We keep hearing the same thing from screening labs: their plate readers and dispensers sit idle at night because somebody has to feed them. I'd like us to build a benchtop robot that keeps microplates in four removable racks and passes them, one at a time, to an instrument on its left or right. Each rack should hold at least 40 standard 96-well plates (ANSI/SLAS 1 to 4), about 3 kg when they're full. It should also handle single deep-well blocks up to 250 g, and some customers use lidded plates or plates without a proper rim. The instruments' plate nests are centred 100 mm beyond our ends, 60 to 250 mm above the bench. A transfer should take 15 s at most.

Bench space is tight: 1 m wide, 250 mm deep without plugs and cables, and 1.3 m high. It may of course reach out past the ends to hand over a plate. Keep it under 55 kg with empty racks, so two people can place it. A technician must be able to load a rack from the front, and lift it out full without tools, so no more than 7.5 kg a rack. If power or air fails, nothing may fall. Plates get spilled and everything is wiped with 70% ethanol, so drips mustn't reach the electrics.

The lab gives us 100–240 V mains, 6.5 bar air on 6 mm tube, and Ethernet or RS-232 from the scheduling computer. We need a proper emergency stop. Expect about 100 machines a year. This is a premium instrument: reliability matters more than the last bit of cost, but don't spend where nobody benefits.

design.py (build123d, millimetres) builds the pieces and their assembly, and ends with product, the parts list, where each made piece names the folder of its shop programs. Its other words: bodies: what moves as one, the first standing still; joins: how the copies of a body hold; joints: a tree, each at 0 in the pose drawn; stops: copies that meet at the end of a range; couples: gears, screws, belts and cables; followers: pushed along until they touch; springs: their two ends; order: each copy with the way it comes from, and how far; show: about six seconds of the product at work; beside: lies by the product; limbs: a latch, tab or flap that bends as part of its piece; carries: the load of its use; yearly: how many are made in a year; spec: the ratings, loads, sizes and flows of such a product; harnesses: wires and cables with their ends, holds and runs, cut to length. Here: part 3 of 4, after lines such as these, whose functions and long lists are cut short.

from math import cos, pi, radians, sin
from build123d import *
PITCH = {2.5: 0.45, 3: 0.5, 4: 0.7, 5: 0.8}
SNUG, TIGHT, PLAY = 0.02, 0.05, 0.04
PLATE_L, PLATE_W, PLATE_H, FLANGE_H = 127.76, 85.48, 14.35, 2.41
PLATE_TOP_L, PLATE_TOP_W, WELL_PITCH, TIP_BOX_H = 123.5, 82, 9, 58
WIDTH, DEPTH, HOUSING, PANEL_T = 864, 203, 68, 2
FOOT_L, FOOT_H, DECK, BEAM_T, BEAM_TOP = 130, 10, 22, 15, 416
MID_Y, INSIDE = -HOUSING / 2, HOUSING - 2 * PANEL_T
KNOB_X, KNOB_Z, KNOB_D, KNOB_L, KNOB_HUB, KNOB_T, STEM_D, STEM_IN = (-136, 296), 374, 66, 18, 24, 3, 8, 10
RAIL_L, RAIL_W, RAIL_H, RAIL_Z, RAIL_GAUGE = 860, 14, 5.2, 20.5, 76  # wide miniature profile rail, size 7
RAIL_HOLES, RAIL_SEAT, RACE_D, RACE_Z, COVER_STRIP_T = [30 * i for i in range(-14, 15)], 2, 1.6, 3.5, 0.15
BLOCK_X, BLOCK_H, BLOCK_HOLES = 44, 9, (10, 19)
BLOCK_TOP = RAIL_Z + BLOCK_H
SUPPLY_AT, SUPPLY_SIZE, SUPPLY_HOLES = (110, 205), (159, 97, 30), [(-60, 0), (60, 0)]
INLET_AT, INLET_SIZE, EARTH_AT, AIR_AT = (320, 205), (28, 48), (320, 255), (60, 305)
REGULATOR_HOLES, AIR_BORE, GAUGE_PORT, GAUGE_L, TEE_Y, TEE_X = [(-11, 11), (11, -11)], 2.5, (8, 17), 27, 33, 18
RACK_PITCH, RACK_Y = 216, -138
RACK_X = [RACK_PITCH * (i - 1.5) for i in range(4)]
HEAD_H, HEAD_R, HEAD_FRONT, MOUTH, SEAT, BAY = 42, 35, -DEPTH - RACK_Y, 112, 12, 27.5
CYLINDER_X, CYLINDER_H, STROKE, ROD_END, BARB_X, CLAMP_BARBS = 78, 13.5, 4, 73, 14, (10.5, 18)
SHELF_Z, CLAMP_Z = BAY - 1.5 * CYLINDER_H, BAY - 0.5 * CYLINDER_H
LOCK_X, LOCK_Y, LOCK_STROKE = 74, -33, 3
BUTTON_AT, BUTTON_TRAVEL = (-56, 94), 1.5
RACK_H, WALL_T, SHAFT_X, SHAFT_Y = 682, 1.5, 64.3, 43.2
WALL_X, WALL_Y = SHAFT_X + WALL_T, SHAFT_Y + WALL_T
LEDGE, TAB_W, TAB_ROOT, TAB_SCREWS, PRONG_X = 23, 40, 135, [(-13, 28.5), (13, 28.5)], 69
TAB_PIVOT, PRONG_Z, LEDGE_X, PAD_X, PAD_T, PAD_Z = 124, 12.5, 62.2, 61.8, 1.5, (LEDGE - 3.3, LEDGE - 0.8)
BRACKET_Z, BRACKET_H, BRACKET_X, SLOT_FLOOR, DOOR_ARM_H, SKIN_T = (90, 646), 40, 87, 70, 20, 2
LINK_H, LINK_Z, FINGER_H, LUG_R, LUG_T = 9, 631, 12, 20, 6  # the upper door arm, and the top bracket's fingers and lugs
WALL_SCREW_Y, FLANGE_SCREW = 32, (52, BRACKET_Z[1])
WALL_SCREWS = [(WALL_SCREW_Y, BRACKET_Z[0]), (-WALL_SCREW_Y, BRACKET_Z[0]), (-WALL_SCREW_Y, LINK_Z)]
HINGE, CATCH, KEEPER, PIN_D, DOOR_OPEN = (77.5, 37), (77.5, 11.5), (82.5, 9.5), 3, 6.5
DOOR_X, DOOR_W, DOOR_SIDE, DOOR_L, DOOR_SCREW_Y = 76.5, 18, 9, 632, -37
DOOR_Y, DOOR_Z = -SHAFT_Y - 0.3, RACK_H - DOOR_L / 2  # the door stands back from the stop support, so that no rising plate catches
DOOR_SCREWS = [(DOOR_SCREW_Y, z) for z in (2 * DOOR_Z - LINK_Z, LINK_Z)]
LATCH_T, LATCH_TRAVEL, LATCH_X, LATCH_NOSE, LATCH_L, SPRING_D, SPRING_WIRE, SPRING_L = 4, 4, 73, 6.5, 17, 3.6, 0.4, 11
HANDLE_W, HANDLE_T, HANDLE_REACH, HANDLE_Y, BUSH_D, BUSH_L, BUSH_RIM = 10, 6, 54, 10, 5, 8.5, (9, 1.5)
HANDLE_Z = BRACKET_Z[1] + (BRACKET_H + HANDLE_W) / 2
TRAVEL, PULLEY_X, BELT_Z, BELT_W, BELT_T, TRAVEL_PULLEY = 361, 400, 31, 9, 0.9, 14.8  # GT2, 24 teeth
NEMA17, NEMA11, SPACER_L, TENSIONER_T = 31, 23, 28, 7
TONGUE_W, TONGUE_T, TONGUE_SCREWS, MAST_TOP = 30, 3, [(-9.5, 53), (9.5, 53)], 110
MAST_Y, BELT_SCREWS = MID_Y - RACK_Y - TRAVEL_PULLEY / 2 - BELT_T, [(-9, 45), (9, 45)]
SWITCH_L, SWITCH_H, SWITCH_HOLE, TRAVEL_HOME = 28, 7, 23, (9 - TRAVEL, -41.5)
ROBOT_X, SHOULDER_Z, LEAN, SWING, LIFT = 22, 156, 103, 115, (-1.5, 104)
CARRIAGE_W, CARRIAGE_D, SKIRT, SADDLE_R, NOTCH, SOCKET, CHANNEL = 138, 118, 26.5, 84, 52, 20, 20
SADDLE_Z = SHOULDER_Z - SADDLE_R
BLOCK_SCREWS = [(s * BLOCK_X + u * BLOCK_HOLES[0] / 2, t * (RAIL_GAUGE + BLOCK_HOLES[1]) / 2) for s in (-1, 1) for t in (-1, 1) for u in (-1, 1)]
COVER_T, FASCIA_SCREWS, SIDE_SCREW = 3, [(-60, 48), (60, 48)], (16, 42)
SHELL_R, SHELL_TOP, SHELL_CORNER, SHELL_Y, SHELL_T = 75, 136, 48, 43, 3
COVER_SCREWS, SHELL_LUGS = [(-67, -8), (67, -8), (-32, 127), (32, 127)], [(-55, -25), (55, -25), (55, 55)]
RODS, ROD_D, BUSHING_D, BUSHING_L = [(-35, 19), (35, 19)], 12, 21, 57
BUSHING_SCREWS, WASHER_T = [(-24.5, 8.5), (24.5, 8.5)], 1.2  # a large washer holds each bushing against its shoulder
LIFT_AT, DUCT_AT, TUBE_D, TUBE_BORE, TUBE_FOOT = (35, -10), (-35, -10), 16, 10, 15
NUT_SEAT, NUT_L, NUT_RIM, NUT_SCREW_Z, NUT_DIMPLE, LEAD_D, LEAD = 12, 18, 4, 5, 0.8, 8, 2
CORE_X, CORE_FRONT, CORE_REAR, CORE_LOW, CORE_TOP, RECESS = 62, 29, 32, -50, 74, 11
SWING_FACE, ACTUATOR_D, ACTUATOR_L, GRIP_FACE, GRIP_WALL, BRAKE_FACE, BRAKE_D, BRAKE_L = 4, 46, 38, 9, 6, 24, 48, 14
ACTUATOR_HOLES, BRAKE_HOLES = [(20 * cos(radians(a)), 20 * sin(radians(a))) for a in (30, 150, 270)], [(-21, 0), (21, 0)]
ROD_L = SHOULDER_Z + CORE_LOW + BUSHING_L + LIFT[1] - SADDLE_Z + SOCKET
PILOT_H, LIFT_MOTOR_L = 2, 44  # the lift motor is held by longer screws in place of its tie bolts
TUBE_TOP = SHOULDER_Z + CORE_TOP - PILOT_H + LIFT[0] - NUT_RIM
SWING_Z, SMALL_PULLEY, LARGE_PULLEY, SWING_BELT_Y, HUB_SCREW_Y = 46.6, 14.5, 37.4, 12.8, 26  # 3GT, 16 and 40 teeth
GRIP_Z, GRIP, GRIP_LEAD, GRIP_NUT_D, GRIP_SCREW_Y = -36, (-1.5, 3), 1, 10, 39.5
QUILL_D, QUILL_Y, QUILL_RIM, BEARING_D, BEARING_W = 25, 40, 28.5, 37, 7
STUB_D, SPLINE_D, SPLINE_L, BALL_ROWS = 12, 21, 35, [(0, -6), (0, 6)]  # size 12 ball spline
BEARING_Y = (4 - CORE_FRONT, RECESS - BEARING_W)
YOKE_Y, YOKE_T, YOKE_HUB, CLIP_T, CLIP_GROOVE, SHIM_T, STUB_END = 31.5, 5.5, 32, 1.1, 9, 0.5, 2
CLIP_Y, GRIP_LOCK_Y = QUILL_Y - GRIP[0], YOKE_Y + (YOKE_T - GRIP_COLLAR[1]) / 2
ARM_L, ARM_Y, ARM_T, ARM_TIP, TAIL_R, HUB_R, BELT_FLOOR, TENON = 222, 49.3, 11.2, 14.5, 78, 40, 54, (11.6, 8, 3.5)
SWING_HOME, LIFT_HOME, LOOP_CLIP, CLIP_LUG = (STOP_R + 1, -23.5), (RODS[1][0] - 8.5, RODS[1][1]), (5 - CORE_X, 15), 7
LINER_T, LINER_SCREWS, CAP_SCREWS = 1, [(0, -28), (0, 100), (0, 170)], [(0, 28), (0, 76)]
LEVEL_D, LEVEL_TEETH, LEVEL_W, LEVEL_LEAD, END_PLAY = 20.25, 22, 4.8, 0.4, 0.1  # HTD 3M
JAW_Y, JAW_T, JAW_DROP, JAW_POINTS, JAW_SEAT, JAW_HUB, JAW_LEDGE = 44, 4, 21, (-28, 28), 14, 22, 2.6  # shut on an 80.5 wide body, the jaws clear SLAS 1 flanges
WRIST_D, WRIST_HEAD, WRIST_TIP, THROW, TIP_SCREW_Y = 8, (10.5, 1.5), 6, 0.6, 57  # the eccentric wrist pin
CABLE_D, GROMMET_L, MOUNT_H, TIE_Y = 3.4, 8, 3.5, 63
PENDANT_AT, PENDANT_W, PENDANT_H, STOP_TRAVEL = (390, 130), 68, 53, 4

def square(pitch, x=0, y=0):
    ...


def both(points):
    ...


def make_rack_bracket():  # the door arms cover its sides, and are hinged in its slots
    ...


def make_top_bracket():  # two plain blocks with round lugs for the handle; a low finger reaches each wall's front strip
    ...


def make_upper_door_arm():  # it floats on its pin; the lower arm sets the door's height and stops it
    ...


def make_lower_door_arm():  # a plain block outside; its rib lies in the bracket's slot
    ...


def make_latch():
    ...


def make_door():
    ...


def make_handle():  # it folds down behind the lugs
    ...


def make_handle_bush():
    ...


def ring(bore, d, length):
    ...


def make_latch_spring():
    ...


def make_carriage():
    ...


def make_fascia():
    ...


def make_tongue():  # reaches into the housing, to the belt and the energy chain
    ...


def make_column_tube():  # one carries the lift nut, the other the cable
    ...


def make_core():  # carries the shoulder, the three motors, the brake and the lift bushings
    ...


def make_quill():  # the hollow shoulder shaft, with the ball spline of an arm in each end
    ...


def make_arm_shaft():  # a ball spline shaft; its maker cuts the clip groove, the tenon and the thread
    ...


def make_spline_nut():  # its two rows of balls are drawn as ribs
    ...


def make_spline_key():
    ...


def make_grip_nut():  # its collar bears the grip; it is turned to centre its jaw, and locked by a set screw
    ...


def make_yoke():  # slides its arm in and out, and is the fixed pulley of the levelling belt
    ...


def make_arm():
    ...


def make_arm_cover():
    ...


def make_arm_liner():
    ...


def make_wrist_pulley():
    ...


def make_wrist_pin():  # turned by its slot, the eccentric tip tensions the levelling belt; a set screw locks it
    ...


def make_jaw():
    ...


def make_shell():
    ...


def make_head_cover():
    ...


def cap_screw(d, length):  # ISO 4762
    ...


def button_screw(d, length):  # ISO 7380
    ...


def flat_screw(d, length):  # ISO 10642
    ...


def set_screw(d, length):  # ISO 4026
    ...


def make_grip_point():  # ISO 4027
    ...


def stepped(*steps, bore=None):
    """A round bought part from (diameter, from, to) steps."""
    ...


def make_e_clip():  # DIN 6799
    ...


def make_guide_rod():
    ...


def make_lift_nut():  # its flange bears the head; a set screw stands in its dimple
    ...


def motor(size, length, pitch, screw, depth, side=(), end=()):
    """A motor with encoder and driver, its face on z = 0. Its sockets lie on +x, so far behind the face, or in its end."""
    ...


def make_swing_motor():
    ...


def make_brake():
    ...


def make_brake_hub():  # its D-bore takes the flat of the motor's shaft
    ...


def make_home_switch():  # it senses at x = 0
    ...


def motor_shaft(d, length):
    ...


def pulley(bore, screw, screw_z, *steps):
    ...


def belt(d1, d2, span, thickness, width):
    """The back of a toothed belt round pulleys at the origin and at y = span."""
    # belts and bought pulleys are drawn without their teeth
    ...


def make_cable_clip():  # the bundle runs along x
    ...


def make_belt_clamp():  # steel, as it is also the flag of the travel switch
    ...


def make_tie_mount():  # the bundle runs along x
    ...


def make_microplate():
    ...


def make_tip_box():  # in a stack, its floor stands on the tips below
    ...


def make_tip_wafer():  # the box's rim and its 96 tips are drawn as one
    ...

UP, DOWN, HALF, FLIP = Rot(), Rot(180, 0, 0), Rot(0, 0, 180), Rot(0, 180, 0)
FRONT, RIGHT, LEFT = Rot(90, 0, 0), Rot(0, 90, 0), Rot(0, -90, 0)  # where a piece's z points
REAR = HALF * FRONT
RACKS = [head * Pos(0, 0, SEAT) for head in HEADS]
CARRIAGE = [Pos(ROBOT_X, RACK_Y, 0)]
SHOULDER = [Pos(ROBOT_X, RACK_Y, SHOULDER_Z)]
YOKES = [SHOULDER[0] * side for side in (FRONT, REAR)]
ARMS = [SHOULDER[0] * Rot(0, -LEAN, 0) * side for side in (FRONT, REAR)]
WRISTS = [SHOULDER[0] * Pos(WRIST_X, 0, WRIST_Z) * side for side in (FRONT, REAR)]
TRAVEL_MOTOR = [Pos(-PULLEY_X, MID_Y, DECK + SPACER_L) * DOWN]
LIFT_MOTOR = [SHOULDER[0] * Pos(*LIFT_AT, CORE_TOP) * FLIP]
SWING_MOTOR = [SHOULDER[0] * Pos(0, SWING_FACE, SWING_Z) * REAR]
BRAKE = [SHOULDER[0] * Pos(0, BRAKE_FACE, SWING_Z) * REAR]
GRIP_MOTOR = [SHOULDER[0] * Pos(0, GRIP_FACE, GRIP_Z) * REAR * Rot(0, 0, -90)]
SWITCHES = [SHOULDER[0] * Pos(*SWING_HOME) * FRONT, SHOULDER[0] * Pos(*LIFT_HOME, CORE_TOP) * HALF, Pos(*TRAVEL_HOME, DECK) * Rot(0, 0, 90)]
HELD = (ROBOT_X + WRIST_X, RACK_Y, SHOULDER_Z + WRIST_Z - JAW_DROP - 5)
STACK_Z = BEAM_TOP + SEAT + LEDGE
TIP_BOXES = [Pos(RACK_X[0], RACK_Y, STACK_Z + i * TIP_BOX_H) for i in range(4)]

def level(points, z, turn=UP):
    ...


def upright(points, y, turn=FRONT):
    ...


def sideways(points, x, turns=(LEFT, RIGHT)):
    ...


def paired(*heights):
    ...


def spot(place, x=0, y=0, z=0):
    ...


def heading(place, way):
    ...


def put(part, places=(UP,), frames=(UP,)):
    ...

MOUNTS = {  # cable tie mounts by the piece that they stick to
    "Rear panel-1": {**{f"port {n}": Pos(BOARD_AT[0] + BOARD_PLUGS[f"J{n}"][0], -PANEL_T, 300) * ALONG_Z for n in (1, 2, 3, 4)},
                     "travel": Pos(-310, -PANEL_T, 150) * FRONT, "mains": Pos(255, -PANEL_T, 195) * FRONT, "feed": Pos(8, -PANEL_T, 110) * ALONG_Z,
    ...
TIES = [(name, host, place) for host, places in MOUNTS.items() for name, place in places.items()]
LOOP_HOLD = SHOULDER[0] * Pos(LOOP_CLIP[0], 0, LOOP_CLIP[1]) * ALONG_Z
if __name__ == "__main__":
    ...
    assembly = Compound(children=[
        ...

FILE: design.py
        *put(make_rack_bracket(), [Pos(0, 0, BRACKET_Z[0])], RACKS),  # Rack bracket
        *put(make_top_bracket(), [Pos(0, 0, BRACKET_Z[1])], RACKS),  # Top bracket
        *put(flat_screw(2.5, 5), sideways(WALL_SCREWS, SHAFT_X), RACKS),  # Wall screw
        *put(flat_screw(2.5, 5), upright(both([FLANGE_SCREW]), SHAFT_Y), RACKS),  # Flange screw
        *put(make_lower_door_arm(), paired(BRACKET_Z[0]), RACKS),  # Lower door arm
        *put(make_upper_door_arm(), paired(LINK_Z), RACKS),  # Upper door arm
        *put(stepped((PIN_D, 0, BRACKET_H)), level(both([HINGE, CATCH]), BRACKET_Z[0] - BRACKET_H / 2) + level(both([HINGE]), BRACKET_Z[1] - BRACKET_H / 2), RACKS),  # Door pin
        *put(make_latch(), paired(BRACKET_Z[0]), RACKS),  # Latch
        *put(make_latch_spring(), level(both([(KEEPER[0], KEEPER[1] + PIN_D / 2)]), BRACKET_Z[0], REAR), RACKS),  # Latch spring
        *put(stepped((PIN_D, 0, 16)), level(both([KEEPER]), BRACKET_Z[0] - 8), RACKS),  # Keeper pin
        *put(make_door(), paired(DOOR_Z), RACKS),  # Door
        *put(button_screw(3, 6), sideways(DOOR_SCREWS, DOOR_X, (RIGHT, LEFT)), RACKS),  # Door screw
        *put(make_handle(), [Pos(0, HANDLE_Y, HANDLE_Z)], RACKS),  # Handle
        *put(make_handle_bush(), sideways([(HANDLE_Y, HANDLE_Z)], BRACKET_X - LUG_T - BUSH_L, (RIGHT, LEFT)), RACKS),  # Handle bush
        *put(flat_screw(3, 10), sideways([(HANDLE_Y, HANDLE_Z)], BRACKET_X, (RIGHT, LEFT)), RACKS),  # Handle screw

        *put(make_carriage(), CARRIAGE),  # Carriage
        *put(cap_screw(3, 30), level(BLOCK_SCREWS, BLOCK_TOP + 27), CARRIAGE),  # Block screw
        CARRIAGE[0] * Pos(-CARRIAGE_W / 2, *SIDE_SCREW) * LEFT * button_screw(4, 6),  # Carriage screw-1
        *put(make_fascia(), upright([(0, 0)], -CARRIAGE_D / 2), CARRIAGE),  # Fascia
        *put(flat_screw(3, 8), upright(FASCIA_SCREWS, -CARRIAGE_D / 2 - COVER_T), CARRIAGE),  # Fascia screw
        *put(make_tongue(), CARRIAGE),  # Tongue
        *put(flat_screw(3, 10), level(TONGUE_SCREWS, SKIRT - TONGUE_T, DOWN), CARRIAGE),  # Tongue screw
        *put(make_belt_clamp(), CARRIAGE),  # Belt clamp
        *put(button_screw(3, 8), upright(BELT_SCREWS, MAST_Y - TONGUE_T), CARRIAGE),  # Belt clamp screw
        *put(make_guide_rod(), level(RODS, SADDLE_Z - SOCKET), CARRIAGE),  # Guide rod
        *put(ring(5.3, 15, WASHER_T), level(RODS, SADDLE_Z - SOCKET + ROD_L), CARRIAGE),  # Stop washer
        *put(cap_screw(5, 20), level(RODS, SADDLE_Z - SOCKET - 10, DOWN) + level(RODS, SADDLE_Z - SOCKET + ROD_L + WASHER_T), CARRIAGE),  # Rod screw
        *put(make_column_tube(), level([LIFT_AT, DUCT_AT], SADDLE_Z - SOCKET), CARRIAGE),  # Column tube
        *put(make_lift_nut(), level([LIFT_AT], TUBE_TOP + NUT_RIM, DOWN), CARRIAGE),  # Lift nut
        CARRIAGE[0] * Pos(*LIFT_AT, TUBE_TOP - NUT_SCREW_Z) * Pos(NUT_SEAT / 2 - NUT_DIMPLE + 3, 0) * RIGHT * set_screw(3, 3),  # Column set screw-1
        *put(stepped((NUT_SEAT + 0.4, 0, GROMMET_L), bore=(CABLE_D, 0, GROMMET_L)), level([DUCT_AT], TUBE_TOP, DOWN), CARRIAGE),  # Grommet

        *put(make_core(), SHOULDER),  # Core
        *put(make_home_switch(), SWITCHES[:2]),  # Home switch
        *put(button_screw(3, 12), [Pos(SWITCH_HOLE, 0, SWITCH_H)], SWITCHES),  # Switch screw
        LOOP_HOLD * make_cable_clip(),  # Cable clip-1
        LOOP_HOLD * Pos(0, -CLIP_LUG, 2) * button_screw(3, 8),  # Clip screw-1
        *put(ring(ROD_D + PLAY, BUSHING_D, BUSHING_L), level(RODS, CORE_LOW), SHOULDER),  # Ball bushing
        *put(ring(5.3, 15, WASHER_T), level(BUSHING_SCREWS, CORE_LOW, DOWN), SHOULDER),  # Bushing washer
        *put(cap_screw(5, 16), level(BUSHING_SCREWS, CORE_LOW - WASHER_T, DOWN), SHOULDER),  # Bushing screw
        *put(motor(42, LIFT_MOTOR_L, NEMA17, 3.3, LIFT_MOTOR_L, side=(26, 36)), LIFT_MOTOR),  # Lift motor
        *put(stepped((5, -30, 3), (LEAD_D, PILOT_H + 0.1, 125)), LIFT_MOTOR),  # Lift screw
        *put(cap_screw(3, 50), level(square(NEMA17), -LIFT_MOTOR_L, DOWN), LIFT_MOTOR),  # Lift motor screw
        *put(ring(28.9, BEARING_D, BEARING_W), [Pos(0, y) * REAR for y in BEARING_Y], SHOULDER),  # Bearing outer ring
        *put(ring(QUILL_D, 28.8, BEARING_W), [Pos(0, y) * REAR for y in BEARING_Y], SHOULDER),  # Bearing inner ring
        ARMS[1] * make_quill(),  # Quill-1
        ARMS[1] * pulley(QUILL_D, 4, HUB_SCREW_Y, (QUILL_RIM, RECESS, 12), (LARGE_PULLEY, 12, 22.5), (35, 12, 29)),  # Shoulder pulley-1
        ARMS[1] * Pos(QUILL_D / 2 + 4.5, 0, HUB_SCREW_Y) * RIGHT * set_screw(4, 5),  # Shoulder set screw-1
        *put(make_swing_motor(), SWING_MOTOR),  # Swing motor
        *put(motor_shaft(6, 30), SWING_MOTOR),  # Swing motor shaft
        *put(cap_screw(3, 12), level(ACTUATOR_HOLES, RECESS - SWING_FACE), SWING_MOTOR),  # Swing motor screw
        *put(pulley(6, 3, 6, (19, 2, 8.5), (SMALL_PULLEY, 2, 19), (19, 18, 19)), SWING_MOTOR),  # Swing pulley
        *put(set_screw(3, 5), [TRAVEL_MOTOR[0] * Pos(7, 0, 6) * RIGHT, SWING_MOTOR[0] * Pos(7.5, 0, 6) * RIGHT]),  # Pulley set screw
        *put(belt(LARGE_PULLEY, SMALL_PULLEY, SWING_Z, 1.2, BELT_W), [Pos(0, SWING_BELT_Y) * REAR], SHOULDER),  # Swing belt
        *put(make_brake(), BRAKE),  # Brake
        *put(make_brake_hub(), BRAKE),  # Brake hub
        *put(cap_screw(2.5, 10), level(BRAKE_HOLES, 6), BRAKE),  # Brake screw
        *put(motor(28, 38, NEMA11, 2.5, 5, side=(30,)), GRIP_MOTOR),  # Grip motor
        *put(stepped((5, -GRIP_SCREW_Y, GRIP_SCREW_Y)), upright([(0, GRIP_Z)], 0), SHOULDER),  # Grip screw
        *put(cap_screw(2.5, 10), level(square(NEMA11), GRIP_WALL), GRIP_MOTOR),  # Grip motor screw
        YOKES[0] * Pos(0, GRIP_Z, YOKE_Y) * make_grip_nut(),  # Front grip nut-1
        YOKES[1] * Pos(0, GRIP_Z, YOKE_Y) * make_grip_nut(),  # Rear grip nut-1
        *put(make_yoke(), YOKES),  # Yoke
        *put(set_screw(2.5, 4), upright([(0, GRIP_LOCK_Y)], GRIP_Z - (GRIP_NUT_D - PLAY) / 2 - 4), YOKES),  # Yoke set screw
        *put(make_shell(), SHOULDER),  # Shell
        *put(button_screw(3, 10), upright(SHELL_LUGS, -CORE_FRONT - 4), SHOULDER),  # Shell screw
        *put(stepped((4, -6, 0), bore=(3, -6, 0)), level(COVER_SCREWS, SHELL_Y - COVER_T), YOKES),  # Insert
        *put(make_head_cover(), [Pos(0, 0, SHELL_Y - COVER_T)], YOKES),  # Head cover
        *put(flat_screw(3, 8), level(COVER_SCREWS, SHELL_Y), YOKES),  # Cover screw

        *put(make_arm_shaft(), ARMS),  # Arm shaft
        *put(make_spline_nut(), [Pos(0, 0, QUILL_Y - SPLINE_L)], ARMS),  # Spline nut
        *put(make_spline_key(), ARMS),  # Spline key
        *put(make_e_clip(), [Pos(0, 0, CLIP_Y)], ARMS),  # Retaining clip
        *put(ring(STUB_D, 18, SHIM_T), [Pos(0, 0, CLIP_Y + CLIP_T)], ARMS),  # Thrust washer
        *put(make_arm(), ARMS),  # Arm
        *put(flat_screw(4, 12), [Pos(0, 0, ARM_Y + ARM_T)], ARMS),  # Arm screw
        *put(make_arm_cover(), [Pos(0, 0, ARM_Y + ARM_T)], ARMS),  # Arm cover
        *put(flat_screw(3, 8), level(CAP_SCREWS, ARM_Y + ARM_T + COVER_T), ARMS),  # Arm cover screw
        *put(make_arm_liner(), [Pos(0, 0, ARM_Y - LINER_T)], ARMS),  # Arm liner
        *put(button_screw(3, 6), level(LINER_SCREWS, ARM_Y - LINER_T, DOWN), ARMS),  # Liner screw
        *put(belt(LEVEL_D, LEVEL_D, ARM_L, 1.2, 4), [Pos(0, 0, BELT_FLOOR - 4.5)], ARMS),  # Levelling belt
        *put(make_wrist_pin(), [Pos(0, ARM_L)], ARMS),  # Wrist pin
        *put(set_screw(3, 10), upright([(THROW, TIP_SCREW_Y)], ARM_L + (WRIST_TIP - PLAY) / 2 + 10, REAR), ARMS),  # Wrist set screw
        *put(make_wrist_pulley(), WRISTS),  # Wrist pulley
        *put(make_jaw(), [Pos(0, 0, JAW_Y)], WRISTS),  # Jaw
        *put(set_screw(2.5, 4), upright([(0, JAW_Y + JAW_T / 2)], (JAW_SEAT - PLAY) / 2 + 4, REAR), WRISTS),  # Jaw set screw
        *put(make_grip_point(), level([(x, -JAW_DROP) for x in JAW_POINTS], PLATE_TOP_W / 2 - PLAY + 6), WRISTS),  # Grip point

        *put(make_tie_mount(), [place for _, _, place in TIES]),  # Tie mount
        *put(make_tip_box(), TIP_BOXES),  # Tip box
        *put(make_tip_wafer(), TIP_BOXES),  # Tip wafer
        *put(make_microplate(), [Pos(RACK_X[k], RACK_Y, STACK_Z + i * PLATE_H) for k in (1, 2) for i in range(3 * k)] + [Pos(HELD)]),  # Microplate
    ])


# ---------------------------------------------------------------- product

X, Y, Z, NX, NY, NZ = (1, 0, 0), (0, 1, 0), (0, 0, 1), (-1, 0, 0), (0, -1, 0), (0, 0, -1)
ALU, PROFILE, SHEET, RUBBER = "aluminium 6061-T6", "aluminium 6063-T6", "aluminium 5052-H32", "rubber EPDM"
STAINLESS, TURNED, ACETAL, BRONZE = "stainless steel 304", "stainless steel 303", "acetal (POM)", "phosphor bronze"
WHITE, SLATE = "#eef1f4 paint", "#667580 paint"


def made(material, finish, *names):
    return {name: {"folder": name.lower().replace(" ", "_"), "material": material, "finish": finish} for name in names}


def standard(kind, *names):
    return {name: {"bought": kind, "finish": "stainless steel"} for name in names}


def unit(kind, finish, material, grams, *threads, **more):
    return {"bought": kind, "finish": finish, "material": material, "grams": grams, "threads": [t for some in threads for t in some], **more}


def thread(d, start, end, at=((0, 0),), male=False, pitch=None):
    return [{"male": male, "d": d, "pitch": pitch or PITCH[d], "from": [x, y, start], "to": [x, y, end]} for x, y in at]


def some(name, count=1, lot=0):
    """The names of one lot of a piece's copies."""
    return [f"{name}-{lot * count + i + 1}" for i in range(count)]


def mounts_on(copy):
    return [f"Tie mount-{n}" for n, (_, host, _) in enumerate(TIES, 1) if host == copy]


def step(copies, way=None, travel=40):
    return {"put": [copies] if isinstance(copies, str) else copies, **({"from": way, "travel": travel} if way else {})}


def group(name, way, travel, *steps):
    return {"group": name, "steps": list(steps)}, step("@" + name, way, travel)


def joint(name, kind, on, copies, at, axis, limits=None, **more):
    """A joint, and the body of the same name that it moves."""
    bodies[name] = copies
    joints.append({"name": name, "type": kind, "on": on, "moves": name, "at": at, "axis": axis, **({"range": limits} if limits else {}), **more})


def act(name, moved, grip, at, by, *curve):
    return {"act": name, "joint": moved, "from": 0, "to": curve[-1][0], "grip": grip, "at": at, "hold": "Base-1", "by": by, "curve": curve, "source": "worked"}


def slides_at(part, stroke):
    return {f"{side} {part} 3": stroke for side in ("right", "left")}


def stop(name, at, *between):
    stops.append({"joint": name, "at": at, "between": between})


GUIDE = "wide miniature profile rail MGW7 x 860 with two MGW7C ball carriages"
TRAVEL_DRIVE = "NEMA 17 closed-loop stepper motor with CAN driver, 24 V 30 W, 0.7 Nm"
LIFT_DRIVE = "NEMA 17 closed-loop stepper motor with CAN driver and Tr8x2 lead screw, 24 V 15 W, 0.25 Nm"
SWING_DRIVE = "flat brushless servo gear motor 7:1 with encoder and CAN driver, 46 x 38, 24 V 20 W, 0.8 Nm"
SWING_BRAKE = "thin spring-applied holding brake 48 x 14, 24 V 5 W, 0.6 Nm"
SPLINE = "preloaded ball spline size 12, nut 21 x 35 with keyway, shaft with machined end"
GRIP_DRIVE = "NEMA 11 closed-loop stepper motor with CAN driver and right-left Tr5x1 lead screw, 24 V 6 W, 0.06 Nm"
CYLINDER = "compact air cylinder, bore 10, stroke 4, spring-extended, 7 bar"
CLAMP_CYLINDER = "compact air cylinder, bore 10, stroke 4, double-acting, non-rotating rod, 7 bar"
PENDANT = "emergency stop station 68 x 68, latching mushroom button, break contact 24 V, with cable gland"
SOLENOID = "lock solenoid 24 V 3 W, stroke 3, spring-extended, non-rotating bevelled pin"
BUTTON = "push-button switch M12 with RGB lamp, 5 V 0.1 W"
REGULATOR = "miniature air regulator 0 to 7 bar, push-in inlet and two outlets"
INLET = "mains inlet IEC C14 with two-pole rocker switch and 5 A fuse, 250 V, snap-in"

pieces = {
    **made(ALU, "aluminium", "Base", "Middle post", "Mullion", "Tensioner", "Stacker head", "Rack bracket", "Top bracket", "Core", "Column tube"),
    **made(ALU, "aluminium", "Foot", "Lower door arm", "Upper door arm", "Arm"),
    **made(ALU, WHITE, "End post", "Beam"), **made(ALU, SLATE, "Carriage"), **made(ALU, "#e8962e paint", "Jaw"),
    **made(PROFILE, "aluminium", "Clamp", "Rack gripper"),
    **made(SHEET, WHITE, "Left panel", "Right panel"), **made(SHEET, "aluminium", "Rear panel", "Drip roof"),
    **made(SHEET, "#46525a paint", "Arm liner"), **made(SHEET, "black anodised aluminium", "Sole"), **made(RUBBER, "black rubber", "Gripper pad"),
    **made(STAINLESS, "stainless steel", "Right wall", "Left wall", "Door", "Handle", "Tongue", "Cable tray", "Latch spring"),
    **made(TURNED, "stainless steel", "Wrist pin", "Quill", "Shelf"),
    **made(BRONZE, "bronze", "Yoke", "Wrist pulley", "Handle bush", "Rod collar"),

    **made("PA12", "black plastic", "Sensor hood"), **made(ACETAL, "black plastic", "Latch"), **made(ACETAL, "#eef1f4 plastic", "Regulator knob"),
    **made("ABS", "#f6f7f9 plastic", "Fascia", "Head cover", "Arm cover"), **made("PA12", "#74838d paint", "Shell"),
    **made("FR4", "black plastic", "Sensor board"), **made("FR4", "green plastic", "Control board"),
    **standard("ISO4762 M2.5x10", "Grip motor screw", "Brake screw"), **standard("ISO4762 M3x12", "Rail screw", "Swing motor screw"),
    **standard("ISO4762 M3x16", "Solenoid screw"), **standard("ISO4762 M3x25", "Valve screw"), **standard("ISO4762 M3x30", "Cylinder screw", "Block screw"),
    **standard("ISO4762 M3x40", "Travel motor screw"), **standard("ISO4762 M3x50", "Lift motor screw"),
    **standard("ISO4762 M4x16", "Tensioner screw", "Buffer screw"), **standard("ISO4762 M4x20", "Frame screw"),
    **standard("ISO4762 M5x16", "Foot screw", "Bushing screw"), **standard("ISO4762 M5x20", "Rod screw"), **standard("ISO4762 M5x25", "Head bolt"),
    **standard("ISO10642 M2.5x5", "Gripper screw", "Wall screw", "Flange screw"),
    **standard("ISO7380 M3x6", "Door screw", "Unit screw", "Board screw", "Liner screw"),
    **standard("ISO7380 M3x8", "Belt clamp screw", "Chain screw", "Clip screw"), **standard("ISO7380 M3x10", "Shell screw", "Sensor screw"), **standard("ISO7380 M3x12", "Switch screw"),
    **standard("ISO7380 M4x6", "Carriage screw"), **standard("ISO7380 M4x10", "Panel screw"), **standard("ISO7380 M4x12", "Sole screw"),
    **standard("ISO10642 M3x8", "Fascia screw", "Cover screw", "Arm cover screw"), **standard("ISO10642 M3x10", "Tongue screw", "Handle screw"), **standard("ISO10642 M4x12", "Arm screw"),
    **standard("ISO4026 M3x5", "Pulley set screw"), **standard("ISO4026 M4x5", "Shoulder set screw"), **standard("ISO4026 M4x8", "Knob screw"),
    **standard("ISO4026 M2.5x4", "Jaw set screw", "Yoke set screw"), **standard("ISO4026 M3x3", "Column set screw"), **standard("ISO4026 M3x10", "Wrist set screw"),
    **standard("ISO2338 3x40", "Door pin"), **standard("ISO2338 3x16", "Keeper pin"), **standard("ISO2338 4x12", "Post dowel", "Head dowel"),
    **standard("DIN6799 9", "Retaining clip"), **standard("STANDOFF M3x10", "Standoff"), **standard("STUD M4x12", "Earth stud"),
    **standard("ISO10511 M4", "Earth nut"), **standard("ISO4032 M3", "Tray nut"),
    **standard("ISO4035 M12x1", "Air inlet nut"), **standard("BEARING 6805", "Bearing outer ring", "Bearing inner ring"),
    "Insert": {"bought": "INSERT M3x6"},
    "Rail": unit(GUIDE, "steel", "hardened steel", 440),
    "Cover strip": unit("self-adhesive stainless rail cover strip 14 x 0.15 x 860", "steel", "stainless steel", 14),
    "Rail block": unit(GUIDE, "steel", "hardened steel", 20, thread(3, BLOCK_H, BLOCK_H - 4, [(s * BLOCK_HOLES[0] / 2, t * BLOCK_HOLES[1] / 2) for s in (-1, 1) for t in (-1, 1)])),
    "Buffer": unit("rubber bush 10 x 4 x 8", "black rubber", "rubber", 1),
    "Home switch": unit("inductive proximity switch 8 x 7 x 28, end-sensing, 24 V 0.2 W", "black plastic", "PBT", 5),
    "Travel switch": unit("inductive proximity switch 8 x 7 x 28, top-sensing, 24 V 0.2 W", "black plastic", "PBT", 5),
    "Energy chain": unit("energy chain 10 x 10 inside, bend radius 28, 23 links of 20", "black plastic", "PA6", 60),
    "Chain bracket": unit("end bracket with strain relief for a 10 x 10 energy chain", "black plastic", "PA6", 2),
    "Cable clip": unit("nylon P-clip for a 3.4 bundle", "white plastic", "PA6", 0.3),
    "Passage bush": unit("flanged nylon cable bush 14 x 11 x 8", "black plastic", "PA6", 1),
    "Pendant": unit(PENDANT, "#e6c619 plastic", "PC", 180), "Stop button": unit(PENDANT, "#d01f1f plastic", "PC", 20),
    "Travel motor": unit(TRAVEL_DRIVE, "black paint", "steel", 550, thread(3, 0, -5.5, square(NEMA17))),
    "Travel motor shaft": unit(TRAVEL_DRIVE, "steel", "steel", 8),
    "Lift motor": unit(LIFT_DRIVE, "black paint", "steel", 260),
    "Lift screw": unit(LIFT_DRIVE, "steel", "steel", 60, thread(LEAD_D, PILOT_H, 125, male=True, pitch=LEAD)),
    "Swing motor": unit(SWING_DRIVE, "black paint", "aluminium", 150, thread(3, 0, -6, ACTUATOR_HOLES)),
    "Swing motor shaft": unit(SWING_DRIVE, "steel", "steel", 13),
    "Brake": unit(SWING_BRAKE, "zinc steel", "steel", 120), "Brake hub": unit(SWING_BRAKE, "steel", "steel", 7),
    "Arm shaft": unit(SPLINE, "steel", "hardened steel", 45, thread(4, BELT_FLOOR + TENON[2] - 0.2, BELT_FLOOR - 9)),
    "Spline nut": unit(SPLINE, "steel", "hardened steel", 45),
    "Thrust washer": unit("shim ring DIN 988, 12 x 18 x 0.5", "steel", "steel", 0.6),
    "Grip motor": unit(GRIP_DRIVE, "black paint", "steel", 110, thread(2.5, 0, -5, square(NEMA11))),
    "Grip screw": unit(GRIP_DRIVE, "steel", "steel", 15, thread(5, 28, GRIP_SCREW_Y, male=True, pitch=GRIP_LEAD), thread(5, -28, -GRIP_SCREW_Y, male=True, pitch=GRIP_LEAD)),
    "Lift nut": unit("flanged lead screw nut Tr8x2, 12 x 18, with set screw seat", "bronze", "bronze", 13, thread(LEAD_D, 0, NUT_L, pitch=LEAD)),
    "Front grip nut": unit("flanged lead screw nut Tr5x1 right-hand, 10 x 5.5", "bronze", "bronze", 3, thread(5, 0, YOKE_T, pitch=GRIP_LEAD)),
    "Rear grip nut": unit("flanged lead screw nut Tr5x1 left-hand, 10 x 5.5", "bronze", "bronze", 3, thread(5, 0, YOKE_T, pitch=GRIP_LEAD)),
    "Grip point": unit("cone-point set screw ISO 4027, M3 x 6", "stainless steel", "stainless steel", 0.2, thread(3, 0, -4.8, male=True)),
    "Motor spacer": unit("spacer 7 x 3.2 x 28", "aluminium", "aluminium", 2),
    "Sensor spacer": unit("nylon spacer 6 x 3.2 x 1", "white plastic", "PA6", 0.03),
    "Travel pulley": unit("timing pulley GT2 24 teeth, bore 5", "aluminium", "aluminium", 9, [{"male": False, "d": 3, "pitch": 0.5, "from": [9, 0, 6], "to": [2.5, 0, 6]}]),
    "Swing pulley": unit("timing pulley 3GT 16 teeth, bore 6", "aluminium", "aluminium", 8, [{"male": False, "d": 3, "pitch": 0.5, "from": [9.5, 0, 6], "to": [3, 0, 6]}]),
    "Shoulder pulley": unit("timing pulley 3GT 40 teeth without flanges, bore 25", "aluminium", "aluminium", 26,
                            [{"male": False, "d": 4, "pitch": 0.7, "from": [17.5, 0, HUB_SCREW_Y], "to": [QUILL_D / 2, 0, HUB_SCREW_Y]}]),
    "Idler pulley": unit("idler pulley GT2 24 teeth with ball bearings, bore 6", "aluminium", "aluminium", 8),
    "Idler screw": unit("shoulder screw 6 x 13, M5", "steel", "steel", 6, thread(5, 0, -6.5, male=True)),
    "Belt clamp": unit("toothed steel clamp plate for GT2 x 9 belt", "zinc steel", "steel", 18,
                       *[[{"male": False, "d": 3, "pitch": 0.5, "from": [x, MAST_Y, z], "to": [x, MAST_Y + 5, z]}] for x, z in BELT_SCREWS]),
    "Travel belt": unit("timing belt GT2 x 9, 1648 long", "black rubber", "rubber", 20),
    "Swing belt": unit("timing belt 180-3GT x 9", "black rubber", "rubber", 4),
    "Levelling belt": unit("timing belt HTD 510-3M x 4", "black rubber", "rubber", 5),
    "Guide rod": unit("hardened and ground shaft 12 h6 x 215, tapped M5 at both ends", "chrome", "hardened steel", 185, thread(5, 0, 22), thread(5, ROD_L, ROD_L - 22)),
    **dict.fromkeys(("Stop washer", "Bushing washer"), unit("large washer ISO 7093 M5", "stainless steel", "steel", 1.5)),
    "Spline key": unit("parallel key DIN 6885 A, 3 x 3 x 10", "steel", "steel", 0.7),
    "Ball bushing": unit("linear ball bushing LM12LUU", "steel", "steel", 80),
    "Air cylinder": unit(CYLINDER, "aluminium", "aluminium", 17), "Clamp cylinder": unit(CLAMP_CYLINDER, "aluminium", "aluminium", 17),
    "Cylinder rod": unit(CYLINDER, "stainless steel", "stainless steel", 3, thread(3, 0, -6, male=True)),
    "Clamp rod": unit(CLAMP_CYLINDER, "stainless steel", "stainless steel", 3, thread(3, 0, -6, male=True)),
    "Lock solenoid": unit(SOLENOID, "zinc steel", "steel", 22), "Lock pin": unit(SOLENOID, "stainless steel", "steel", 3),
    "Valve block": unit("manifold with a 3/2 and a 5/2 solenoid valve, 24 V 1 W, 7 bar, twin push-in outlets", "black plastic", "aluminium", 45),
    "Release switch": unit(BUTTON, "stainless steel", "stainless steel", 8, thread(12, 0, -16, male=True, pitch=1)),
    "Release button": unit(BUTTON, "#3fae5a plastic", "PC", 1),
    "Regulator": unit(REGULATOR, "black plastic", "aluminium", 110, thread(3, 0, 7, REGULATOR_HOLES),
                      [{"male": False, "d": 5, "pitch": 0.8, "from": [-18, *GAUGE_PORT], "to": [-12, *GAUGE_PORT]}]),
    "Pressure sensor": unit("air pressure sensor 0 to 10 bar, M5 with sealing ring, 5 V 0.05 W", "nickel", "brass", 12, thread(5, 0, -4, male=True)),
    "Regulator stem": unit(REGULATOR, "brass", "brass", 12),
    "Air inlet": unit("push-in bulkhead union, 6 mm tube, M12x1", "nickel", "brass", 20, thread(12, 0, 19, male=True, pitch=1)),
    "Air tee": unit("plug-in reducing tee, 6 mm stem, push-in ports for 4 mm tube", "black plastic", "PBT", 5),
    "Mains inlet": unit(INLET, "black plastic", "PA6 V0", 35), "Power switch": unit(INLET, "black plastic", "PA6 V0", 2),
    "Power supply": unit("enclosed power supply 100-240 V to 24 V 150 W", "aluminium", "aluminium", 480, thread(3, 0, 6, SUPPLY_HOLES)),
    "Tie mount": unit("self-adhesive cable tie mount 10 x 10", "white plastic", "PA6", 0.2),
    "Grommet": unit("split cable grommet 12 x 8", "black rubber", "rubber", 1),
    "Microplate": unit("96-well microplate, ANSI/SLAS 1 to 4", "#dcdedd plastic", "PS", 55, prop=True),
    "Tip box": unit("box for 96 pipette tips, ANSI/SLAS 1", "#d2d8d8 plastic", "PP", 45, prop=True),
    "Tip wafer": unit("refill wafer with 96 pipette tips", "#a0a5a6 plastic", "PP", 45, prop=True),
}

bodies, joints, stops, limbs, followers, springs = {"frame": ["Base-1"]}, [], [], [], [], []
joins = [
    ["Mains inlet-1", "Rear panel-1", "snap"], ["Air tee-1", "Air inlet-1", "press"], ["Energy chain-1", "Chain bracket-1", "linked"],
    *[[c, f"End post-{i % 2 + 1}", "press"] for i, c in enumerate(some("Post dowel", 4))],
    *[[c, f"Stacker head-{i // 2 + 1}", "press"] for i, c in enumerate(some("Head dowel", 8))],
    *[[c, "Beam-1", "glue"] for c in some("Passage bush", 8)],  # set in sealant: their rims keep spills out of the housing
    *[[c, "Rear panel-1", "press"] for c in ["Earth stud-1", *some("Standoff", 6)]],  # self-clinching
    *[[c, "Carriage-1", "press"] for c in some("Column tube", 2)], ["Grommet-1", "Column tube-2", "press"],
    *[[f"Cover strip-{n}", f"Rail-{n}", "glue"] for n in (1, 2)], *[[mount, host, "glue"] for host in MOUNTS for mount in mounts_on(host)],
    *[[c, "Core-1", "press"] for c in some("Bearing outer ring", 2)], *[[c, "Quill-1", "press"] for c in some("Bearing inner ring", 2)],
    *[[c, "Shell-1", "press"] for c in some("Insert", 8)],  # knurled, and melted in
    ["Pulley set screw-1", "Travel pulley-1", "glue"], ["Pulley set screw-2", "Swing pulley-1", "glue"],  # thread locker on what turns
    ["Shoulder set screw-1", "Shoulder pulley-1", "glue"], ["Idler screw-1", "Tensioner-1", "glue"],
    *[[f"Rod collar-{n}", f"Cylinder rod-{n}", "glue"] for n in range(1, 9)],
    *[[f"Clamp-{n}", f"Clamp rod-{n}", "glue"] for n in range(1, 9)],  # turned back from the rod's shoulder until the slot is up, with thread locker
    *[[f"Arm screw-{n}", f"Arm shaft-{n}", "glue"] for n in (1, 2)], *[[f"Handle screw-{n}", f"Handle bush-{n}", "glue"] for n in range(1, 9)],
    *[[f"Tip wafer-{i}", f"Tip box-{i}", "rests"] for i in (1, 2, 3, 4)], *[[f"Tip box-{i + 1}", f"Tip wafer-{i}", "rests"] for i in (1, 2, 3)],
    *[[f"Microplate-{i + 1}", f"Microplate-{i}", "rests"] for i in (1, 2, 4, 5, 6, 7, 8)],
]

# The robot
AXLE, SWING_RANGE = (ROBOT_X, RACK_Y, SHOULDER_Z), (LEAN - SWING, LEAN + SWING)
TRAVEL_RANGE, TRAVEL_PER_TURN = (-TRAVEL - ROBOT_X, TRAVEL - ROBOT_X), 24 * 2
joint("travel", "slide", "frame", [
    "Carriage-1", "Carriage screw-1", "Fascia-1", "Tongue-1", "Belt clamp-1", "Lift nut-1", "Column set screw-1", "Grommet-1", *mounts_on("Tongue-1"), *mounts_on("Carriage-1"),
    "Chain bracket-2", *some("Chain screw", 2, 1), *some("Rail block", 4), *some("Block screw", 8), *some("Rod screw", 4),
    *[c for name in ("Fascia screw", "Tongue screw", "Belt clamp screw", "Guide rod", "Stop washer", "Column tube") for c in some(name, 2)]],
    (ROBOT_X, RACK_Y, BLOCK_TOP), X, TRAVEL_RANGE, flexes="Energy chain-1")
joint("travel drive", "hinge", "frame", ["Travel motor shaft-1", "Travel pulley-1", "Pulley set screw-1"], (-PULLEY_X, MID_Y, BELT_Z), Z)
joint("idler", "hinge", "frame", ["Idler pulley-1"], (PULLEY_X, MID_Y, BELT_Z), Z)
joint("lift", "slide", "travel", [
    "Core-1", "Shell-1", "Lift motor-1", "Swing motor-1", "Grip motor-1", "Swing belt-1", *mounts_on("Core-1"), *some("Shell screw", 3), *some("Insert", 8), *some("Cover screw", 8),
    "Brake-1", "Cable clip-1", "Clip screw-1", *some("Brake screw", 2), *some("Home switch", 2), *some("Switch screw", 2), *some("Swing motor screw", 3),
    *some("Ball bushing", 2), *some("Bushing washer", 2), *some("Bushing screw", 2),
    *some("Bearing outer ring", 2), *some("Head cover", 2), *[c for m in ("Lift", "Grip") for c in some(m + " motor screw", 4)]],
    AXLE, Z, LIFT)
joint("lift drive", "hinge", "lift", ["Lift screw-1"], spot(LIFT_MOTOR[0]), Z)
joint("swing", "hinge", "lift", ["Quill-1", "Shoulder pulley-1", "Shoulder set screw-1", *some("Bearing inner ring", 2), *some("Spline nut", 2), *some("Spline key", 2)], AXLE, Y, SWING_RANGE,
      holds_by=["Brake-1", "Brake hub-1"])
joint("swing drive", "hinge", "lift", ["Swing motor shaft-1", "Swing pulley-1", "Pulley set screw-2", "Brake hub-1"], spot(SWING_MOTOR[0]), Y,
      holds_by=["Brake-1", "Brake hub-1"])
joint("grip", "hinge", "lift", ["Grip screw-1"], spot(GRIP_MOTOR[0]), Y, [360 * g / GRIP_LEAD for g in GRIP])
couples = [
    {"follows": "travel drive", "drive": "travel", "ratio": 360 / TRAVEL_PER_TURN, "between": ["Travel pulley-1", "Belt clamp-1"], "belt": "Travel belt-1"},
    {"follows": "idler", "drive": "travel drive", "between": ["Idler pulley-1", "Travel pulley-1"], "belt": "Travel belt-1"},
    {"follows": "lift drive", "drive": "lift", "ratio": 360 / LEAD, "between": ["Lift screw-1", "Lift nut-1"]},
    {"follows": "swing drive", "drive": "swing", "between": ["Swing pulley-1", "Shoulder pulley-1"], "belt": "Swing belt-1"},
]
for end, buffer in zip(TRAVEL_RANGE, some("Buffer", 2)):
    stop("travel", end, "Tongue-1", buffer)
for end in SWING_RANGE:
    stop("swing", end, "Quill-1", "Core-1")
stop("lift", LIFT[0], "Lift motor-1", "Lift nut-1")
stop("lift", LIFT[1], "Ball bushing-1", "Stop washer-1")

yoke_steps, arm_steps = [], []
for n, side, out, back in ((1, "front", NY, Y), (2, "rear", Y, NY)):
    nut, arm, yoke, shaft = f"{side.title()} grip nut-1", f"Arm-{n}", f"Yoke-{n}", f"Arm shaft-{n}"
    cover, spline, along, across = f"Head cover-{n}", f"Spline nut-{n}", heading(ARMS[n - 1], Y), heading(ARMS[n - 1], NX)
    joint(f"{side} yoke", "slide", "lift", [yoke, nut, f"Yoke set screw-{n}"], AXLE, out, GRIP)
    joint(f"{side} arm", "hinge", f"{side} yoke", [
        arm, shaft, *some("Arm cover screw", 2, n - 1), *some("Liner screw", 3, n - 1),
        *[f"{name}-{n}" for name in ("Thrust washer", "Retaining clip", "Arm screw", "Arm cover", "Arm liner", "Levelling belt", "Wrist pin", "Wrist set screw")]],
        AXLE, Y, SWING_RANGE)
    joint(f"{side} wrist", "hinge", f"{side} arm", [f"Wrist pulley-{n}", f"Jaw-{n}", f"Jaw set screw-{n}", *some("Grip point", 2, n - 1)], spot(WRISTS[n - 1], 0, 0, ARM_Y), Y)
    couples += [
        {"follows": f"{side} arm", "drive": "swing", "ratio": 1, "between": [shaft, spline]},
        {"follows": f"{side} yoke", "drive": "grip", "ratio": GRIP_LEAD / 360, "between": [nut, "Grip screw-1"], "left": n == 2},
        {"follows": f"{side} wrist", "drive": f"{side} arm", "ratio": -1, "between": [f"Wrist pulley-{n}", yoke], "belt": f"Levelling belt-{n}"}]
    stop(f"{side} yoke", GRIP[0], f"Retaining clip-{n}", spline)
    stop(f"{side} yoke", GRIP[1], yoke, cover)
    joins += [[shaft, arm, "press"], [f"Spline key-{n}", "Quill-1", "press"], [f"Spline key-{n}", spline, "press"]]  # P9 keyways, without backlash
    joins += [[point, f"Jaw-{n}", "glue"] for point in some("Grip point", 2, n - 1)]  # set to a gauge, with thread locker
    yoke_steps += [step(f"Retaining clip-{n}", across), step(f"Thrust washer-{n}", out), *group(f"{side} yoke", out, 50, step(yoke), step(nut, out), step(f"Yoke set screw-{n}", NZ))]
    arm_steps += [
        step(cover, out), step(some("Cover screw", 4, n - 1), out),
        *group(f"{side} arm", out, 30, step(arm), step(f"Levelling belt-{n}", back), step(f"Wrist pulley-{n}", back), step(f"Wrist pin-{n}", back),
               step(f"Wrist set screw-{n}", along), step(f"Arm liner-{n}", back), step(some("Liner screw", 3, n - 1), back),
               step(f"Jaw-{n}", back), step(f"Jaw set screw-{n}", Z), step(some("Grip point", 2, n - 1), back)),
        step(f"Arm screw-{n}", out), step(f"Arm cover-{n}", out, 20), step(some("Arm cover screw", 2, n - 1), out, 20)]
ROBOT = [c for name in bodies if name not in ("frame", "travel drive", "idler") for c in bodies[name]]

# The services
for n, x in enumerate(KNOB_X, 1):
    joint(f"regulator {n}", "hinge", "frame", [f"Regulator stem-{n}", f"Regulator knob-{n}", f"Knob screw-{n}"], (x, -HOUSING, KNOB_Z), Y,
          holds_by=[f"Regulator-{n}", f"Regulator stem-{n}"])  # it stops inside the regulator after some turns
joint("power", "hinge", "frame", ["Power switch-1"], (INLET_AT[0], 0, INLET_AT[1] + 14), NZ, (0, 18), holds_by=["Mains inlet-1", "Power switch-1"])
joint("emergency stop", "slide", "frame", ["Stop button-1"], (*PENDANT_AT, PENDANT_H), NZ, (0, STOP_TRAVEL), holds_by=["Pendant-1", "Stop button-1"])

# The four heads and their racks
head_steps, rack_steps = [], []
for k, x in enumerate(RACK_X):
    n, rack, foot, latch_z = k + 1, f"rack {k + 1}", BEAM_TOP + SEAT, BEAM_TOP + SEAT + BRACKET_Z[0]
    pins, brackets, sides, pivots, slides = some("Door pin", 6, k), [f"Rack bracket-{n}", f"Top bracket-{n}"], [], [], []
    joint(f"release {n}", "slide", "frame", [f"Release button-{n}"], (x + BUTTON_AT[0], RACK_Y + BUTTON_AT[1], BEAM_TOP + HEAD_H), NZ, (0, BUTTON_TRAVEL))
    joint(rack, "slide", "frame", [
        f"Right wall-{n}", f"Left wall-{n}", *brackets, *pins, *some("Rack gripper", 2, k), *some("Gripper screw", 4, k), *some("Wall screw", 6, k),
        *some("Flange screw", 2, k), *some("Gripper pad", 2, k), *some("Handle bush", 2, k), *some("Handle screw", 2, k)],
        (x, RACK_Y, foot), Z, (0, HEAD_H - SEAT), comes_out=True, lifts_off=True,  # only while the lock pins are drawn back
        after={f"right lock {n}": LOCK_STROKE, f"left lock {n}": LOCK_STROKE})
    joint(f"handle {n}", "hinge", rack, [f"Handle-{n}"], (x, RACK_Y + HANDLE_Y, foot + HANDLE_Z), X, (0, 155), holds_by="hand")
    stop(rack, 0, f"Right wall-{n}", f"Stacker head-{n}")
    stop(f"handle {n}", 0, f"Handle-{n}", brackets[1])
    joins += [[pin, brackets[i // 4], "press"] for i, pin in enumerate(pins)]
    for i, (side, s, out, back) in enumerate((("right", 1, X, NX), ("left", -1, NX, X))):
        m, wall, door, latch = 2 * k + i + 1, f"{side.title()} wall-{n}", f"{side} door {n}", f"{side} latch {n}"
        for name, z, copies in (("clamp", CLAMP_Z, ("Clamp", "Clamp rod")), ("shelf", SHELF_Z, ("Shelf", "Cylinder rod", "Rod collar"))):
            joint(f"{side} {name} {n}", "slide", "frame", [f"{c}-{m}" for c in copies], (x + s * CYLINDER_X, RACK_Y, BEAM_TOP + z), out, (0, STROKE))
        slides += group(f"clamp {m}", NZ, 50, step([f"Clamp cylinder-{m}", f"Clamp rod-{m}"]), step(f"Clamp-{m}", back, 15))
        slides += [*group(f"cylinder {m}", NZ, 50, step([f"Air cylinder-{m}", f"Cylinder rod-{m}"]), step(f"Rod collar-{m}", back, 15)), step(f"Shelf-{m}", NZ)]
        joint(f"{side} lock {n}", "slide", "frame", [f"Lock pin-{m}"], (x + s * LOCK_X, RACK_Y + LOCK_Y, BEAM_TOP + CLAMP_Z), out, (0, LOCK_STROKE))
        slides.append(step([f"Lock solenoid-{m}", f"Lock pin-{m}"], NZ))
        joint(door, "hinge", rack, [f"Door-{m}", f"Lower door arm-{m}", f"Upper door arm-{m}", f"Keeper pin-{m}", f"Latch spring-{m}", *some("Door screw", 2, m - 1)],
              (x + s * HINGE[0], RACK_Y + HINGE[1], latch_z), (0, 0, s), (0, DOOR_OPEN), after={latch: LATCH_TRAVEL}, holds_by=[f"Latch-{m}", pins[2 * i + 1]])
        joint(latch, "slide", door, [f"Latch-{m}"], (x + s * KEEPER[0], RACK_Y, latch_z), NY, (0, LATCH_TRAVEL))
        for angle in (0, DOOR_OPEN):
            stop(door, angle, f"Lower door arm-{m}", pins[2 * i + 1])
        stop(latch, 0, f"Latch-{m}", f"Keeper pin-{m}")
        stop(latch, LATCH_TRAVEL, f"Latch-{m}", f"Lower door arm-{m}")
        seat = RACK_Y + KEEPER[1] + PIN_D / 2
        springs.append({"copy": f"Latch spring-{m}", "from": [door, (x + s * KEEPER[0], seat, latch_z)], "to": [latch, (x + s * KEEPER[0], seat + SPRING_L, latch_z)]})
        # the tab bends over its whole length, not about one line
        limbs.append({"name": f"{side} tab {n}", "of": wall, "box": [[s * WALL_X - 3, -TAB_W / 2 - 1, 0], [s * WALL_X + 3, TAB_W / 2 + 1, TAB_PIVOT]],
                      "at": (x + s * WALL_X, RACK_Y, foot + TAB_PIVOT), "axis": (0, -s, 0), "range": (0, 2.2),
                      "with": [f"Rack gripper-{m}", f"Gripper pad-{m}", *some("Gripper screw", 2, m - 1)]})
        followers.append({"joint": f"{side} tab {n}", "between": [f"Rack gripper-{m}", f"Clamp-{m}"], "pushed": True})
        joins += [[f"Keeper pin-{m}", f"Lower door arm-{m}", "press"], [f"Gripper pad-{m}", f"Rack gripper-{m}", "glue"]]
        sides += [
            step(some("Wall screw", 3, m - 1), back), step(f"Flange screw-{m}", NY), step(f"Rack gripper-{m}", out), step(some("Gripper screw", 2, m - 1), back), step(f"Gripper pad-{m}", back),
            *group(door, out, 40, step(f"Lower door arm-{m}"), *group(latch, out, 20, step(f"Latch-{m}"), step(f"Latch spring-{m}", Z)), step(f"Keeper pin-{m}", Z)),
            step(f"Upper door arm-{m}", NZ), step(f"Door-{m}", out), step(some("Door screw", 2, m - 1), out)]
        pivots += [step(f"Handle bush-{m}", back), step(f"Handle screw-{m}", out)]
    head_steps += [
        *group(f"head {n}", Z, 40, step(f"Stacker head-{n}"), step(some("Head dowel", 2, k), NZ), *slides, step(some("Cylinder screw", 4, k) + some("Solenoid screw", 4, k), NZ),
               step(f"Valve block-{n}", NZ), step(some("Valve screw", 2, k), NZ), step([f"Release switch-{n}", f"Release button-{n}"], Z),
               step(some("Sensor spacer", 2, k), NY), *group(f"sensors {n}", NZ, 50, step(f"Sensor board-{n}"), step(f"Sensor hood-{n}", NY)), step(some("Sensor screw", 2, k), NY),
               step(some("Sole", 2, k), NZ), step(some("Sole screw", 4, k), NZ)),
        step(some("Head bolt", 2, k), NZ)]
    build, lower = group(rack, Z, 60, step(f"Right wall-{n}"), step(brackets, X), step(f"Left wall-{n}", X), *sides, step(pins, Z, 60), step(f"Handle-{n}", Z), *pivots)
    rack_steps += [build, {**lower, "aside": {f"Lock pin-{2 * k + 1}": (LOCK_STROKE, 0, 0), f"Lock pin-{2 * k + 2}": (-LOCK_STROKE, 0, 0)}}]

# The labware
STACKS = [[f"Tip {part}-{n}" for n in (1, 2, 3, 4) for part in ("box", "wafer")], some("Microplate", 3), some("Microplate", 9)[3:]]
for k, stack in enumerate(STACKS):
    joint(f"stack {k + 1}", "slide", f"rack {k + 1}", stack, (RACK_X[k], RACK_Y, STACK_Z), Z, (0, HANDLE_Z + HANDLE_REACH), loose=True)
joint("plate", "slide", "front wrist", ["Microplate-10"], HELD, NX, (0, 420), loose=True)  # pinched by both jaws, and free only when they open

RAIL_SCREWS = some("Rail screw", 2 * len(RAIL_HOLES))
order = [
    step("Base-1"), *[step([f"Rail-{i + 1}", *some("Rail block", 2, i)], Z) for i in (0, 1)], step([*some("Buffer", 2), "Travel switch-1"], Z),
    *[{**step([c for c, x in zip(RAIL_SCREWS, 2 * RAIL_HOLES) if (x > 0) == (s < 0)], Z), "aside": dict.fromkeys(some("Rail block", 4), (s * 200, 0, 0))} for s in (1, -1)],
    step(some("Cover strip", 2), X, RAIL_L),  # slid in under the ball carriages, then peeled and pressed down
    step([*some("Buffer screw", 2), "Switch screw-3"], Z),
    *group("carriage", Z, 60, step("Carriage-1"), step(["Tongue-1", *mounts_on("Carriage-1")], NZ), step(some("Tongue screw", 2), NZ), step(some("Guide rod", 2) + some("Column tube", 2), Z),
           step(some("Rod screw", 2), NZ), step(["Lift nut-1", "Grommet-1", "Chain bracket-2", *mounts_on("Tongue-1")], Z, 60), step(some("Chain screw", 2, 1), Z),
           step("Fascia-1", NY), step(some("Fascia screw", 2), NY), step("Carriage screw-1", NX), step("Column set screw-1", X)),
    step(some("Block screw", 8), Z, 80),
    *group("core", Z, 180, step("Core-1"), step(mounts_on("Core-1"), NY), step(some("Ball bushing", 2), NZ, 70), step(some("Bushing washer", 2), NZ), step(some("Bushing screw", 2), NZ),
           *group("quill", NY, 100, step("Quill-1"), step(["Arm shaft-1", "Spline nut-1"], NY), step(["Arm shaft-2", "Spline nut-2"], Y),
                  step(some("Spline key", 2), heading(ARMS[0], NY)), step(["Bearing outer ring-1", "Bearing inner ring-1"], Y, 90)),
           step(["Bearing outer ring-2", "Bearing inner ring-2"], Y, 60),  # pressed with a sleeve that bears on both rings
           *group("swing drive", NY, 80, step(["Swing motor-1", "Swing motor shaft-1"]), step("Swing pulley-1", Y), step("Pulley set screw-2", NX)),
           step(some("Swing motor screw", 3), Y), {"put": ["Swing belt-1"], "in_place": "wound"},  # the large pulley then slides into the belt
           step("Shoulder pulley-1", Y, 50), step("Shoulder set screw-1", heading(ARMS[1], X), 12), step(["Brake-1", "Brake hub-1"], Y),
           step(["Grip motor-1", "Grip screw-1"], NY, 80), step(some("Brake screw", 2) + some("Grip motor screw", 4), Y),
           step(["Home switch-1", "Cable clip-1"], NY), step(["Switch screw-1", "Clip screw-1"], NY), step("Home switch-2", Z), step("Switch screw-2", Z)),
    step(some("Stop washer", 2), Z), step(some("Rod screw", 2, 1), Z), step(["Lift motor-1", "Lift screw-1"], Z, 140), step(some("Lift motor screw", 4), Z, 60),
    *yoke_steps,  # both are drawn in together by turning the grip screw, and their nuts are locked once they are centred
    *group("shell", NY, 110, step("Shell-1"), step(some("Insert", 4), NY), step(some("Insert", 4, 1), Y)), step(some("Shell screw", 3), NY),
    *arm_steps,  # each arm goes on with its belt slack; the wrist pin then tensions it, and the jaw is set level
    step(some("Motor spacer", 4), Z),
    *group("travel drive", Z, 40, step(["Travel motor-1", "Travel motor shaft-1"]), step("Travel pulley-1", NZ), step("Pulley set screw-1", X)),
    step(some("Travel motor screw", 4), NZ, 50), step("Tensioner-1", Z), step(some("Tensioner screw", 2), Z), step("Idler pulley-1", Z), step("Idler screw-1", Z),
    {"put": ["Travel belt-1"], "in_place": "wound"},  # cut from the roll, with both ends under the clamp; drawn as a ring
    step("Belt clamp-1", Z, 25), step(some("Belt clamp screw", 2), NY, 15),
    *[s for n in (1, 2) for s in group(f"post {n}", Z, 150, step(f"End post-{n}"), step(f"Post dowel-{n}", NZ), step(f"Post dowel-{n + 2}", Z))],
    step("Middle post-1", Z, 150), step(some("Frame screw", 5), NZ), step(mounts_on("Middle post-1"), NX),
    *group("beam", Z, 320, step("Beam-1"), step(["Mullion-1", *mounts_on("Beam-1")], NZ), step(some("Frame screw", 2, 5) + some("Passage bush", 8), Z)), step(some("Frame screw", 5, 1), Z),
    step(some("Foot", 2), NZ), step(some("Foot screw", 4), NZ),
    *head_steps,
    *group("rear panel", Y, 90, step("Rear panel-1"), step([*some("Standoff", 6), "Earth stud-1"], Y), step(["Mains inlet-1", "Power switch-1"], Y),
           step("Air inlet-1", Y, 50), step("Air inlet nut-1", NY, 50), step("Air tee-1", NY), *[step([f"Regulator-{n}", f"Regulator stem-{n}"], NY) for n in (1, 2)],
           step(some("Pressure sensor", 2), NX), step(["Power supply-1", "Cable tray-1", "Drip roof-1", "Control board-1", *mounts_on("Rear panel-1")], NY),
           step("Chain bracket-1", Z), step(some("Chain screw", 2), Z), step(some("Tray nut", 2, 2), NZ),
           step(some("Unit screw", 10), Y), step([*some("Board screw", 6), *some("Tray nut", 4), "Earth nut-1"], NY)),
    step(some("Panel screw", 20)[12:], Y), {"put": ["Energy chain-1"], "in_place": "opened"},  # its links snap shut round the cable
    step(some("Regulator knob", 2), NY), step(some("Knob screw", 2), NX),
    *[{"put": [panel], "path": [(0, -4, 0), (s * 440, 0, 0)]} for panel, s in (("Left panel-1", -1), ("Right panel-1", 1))],
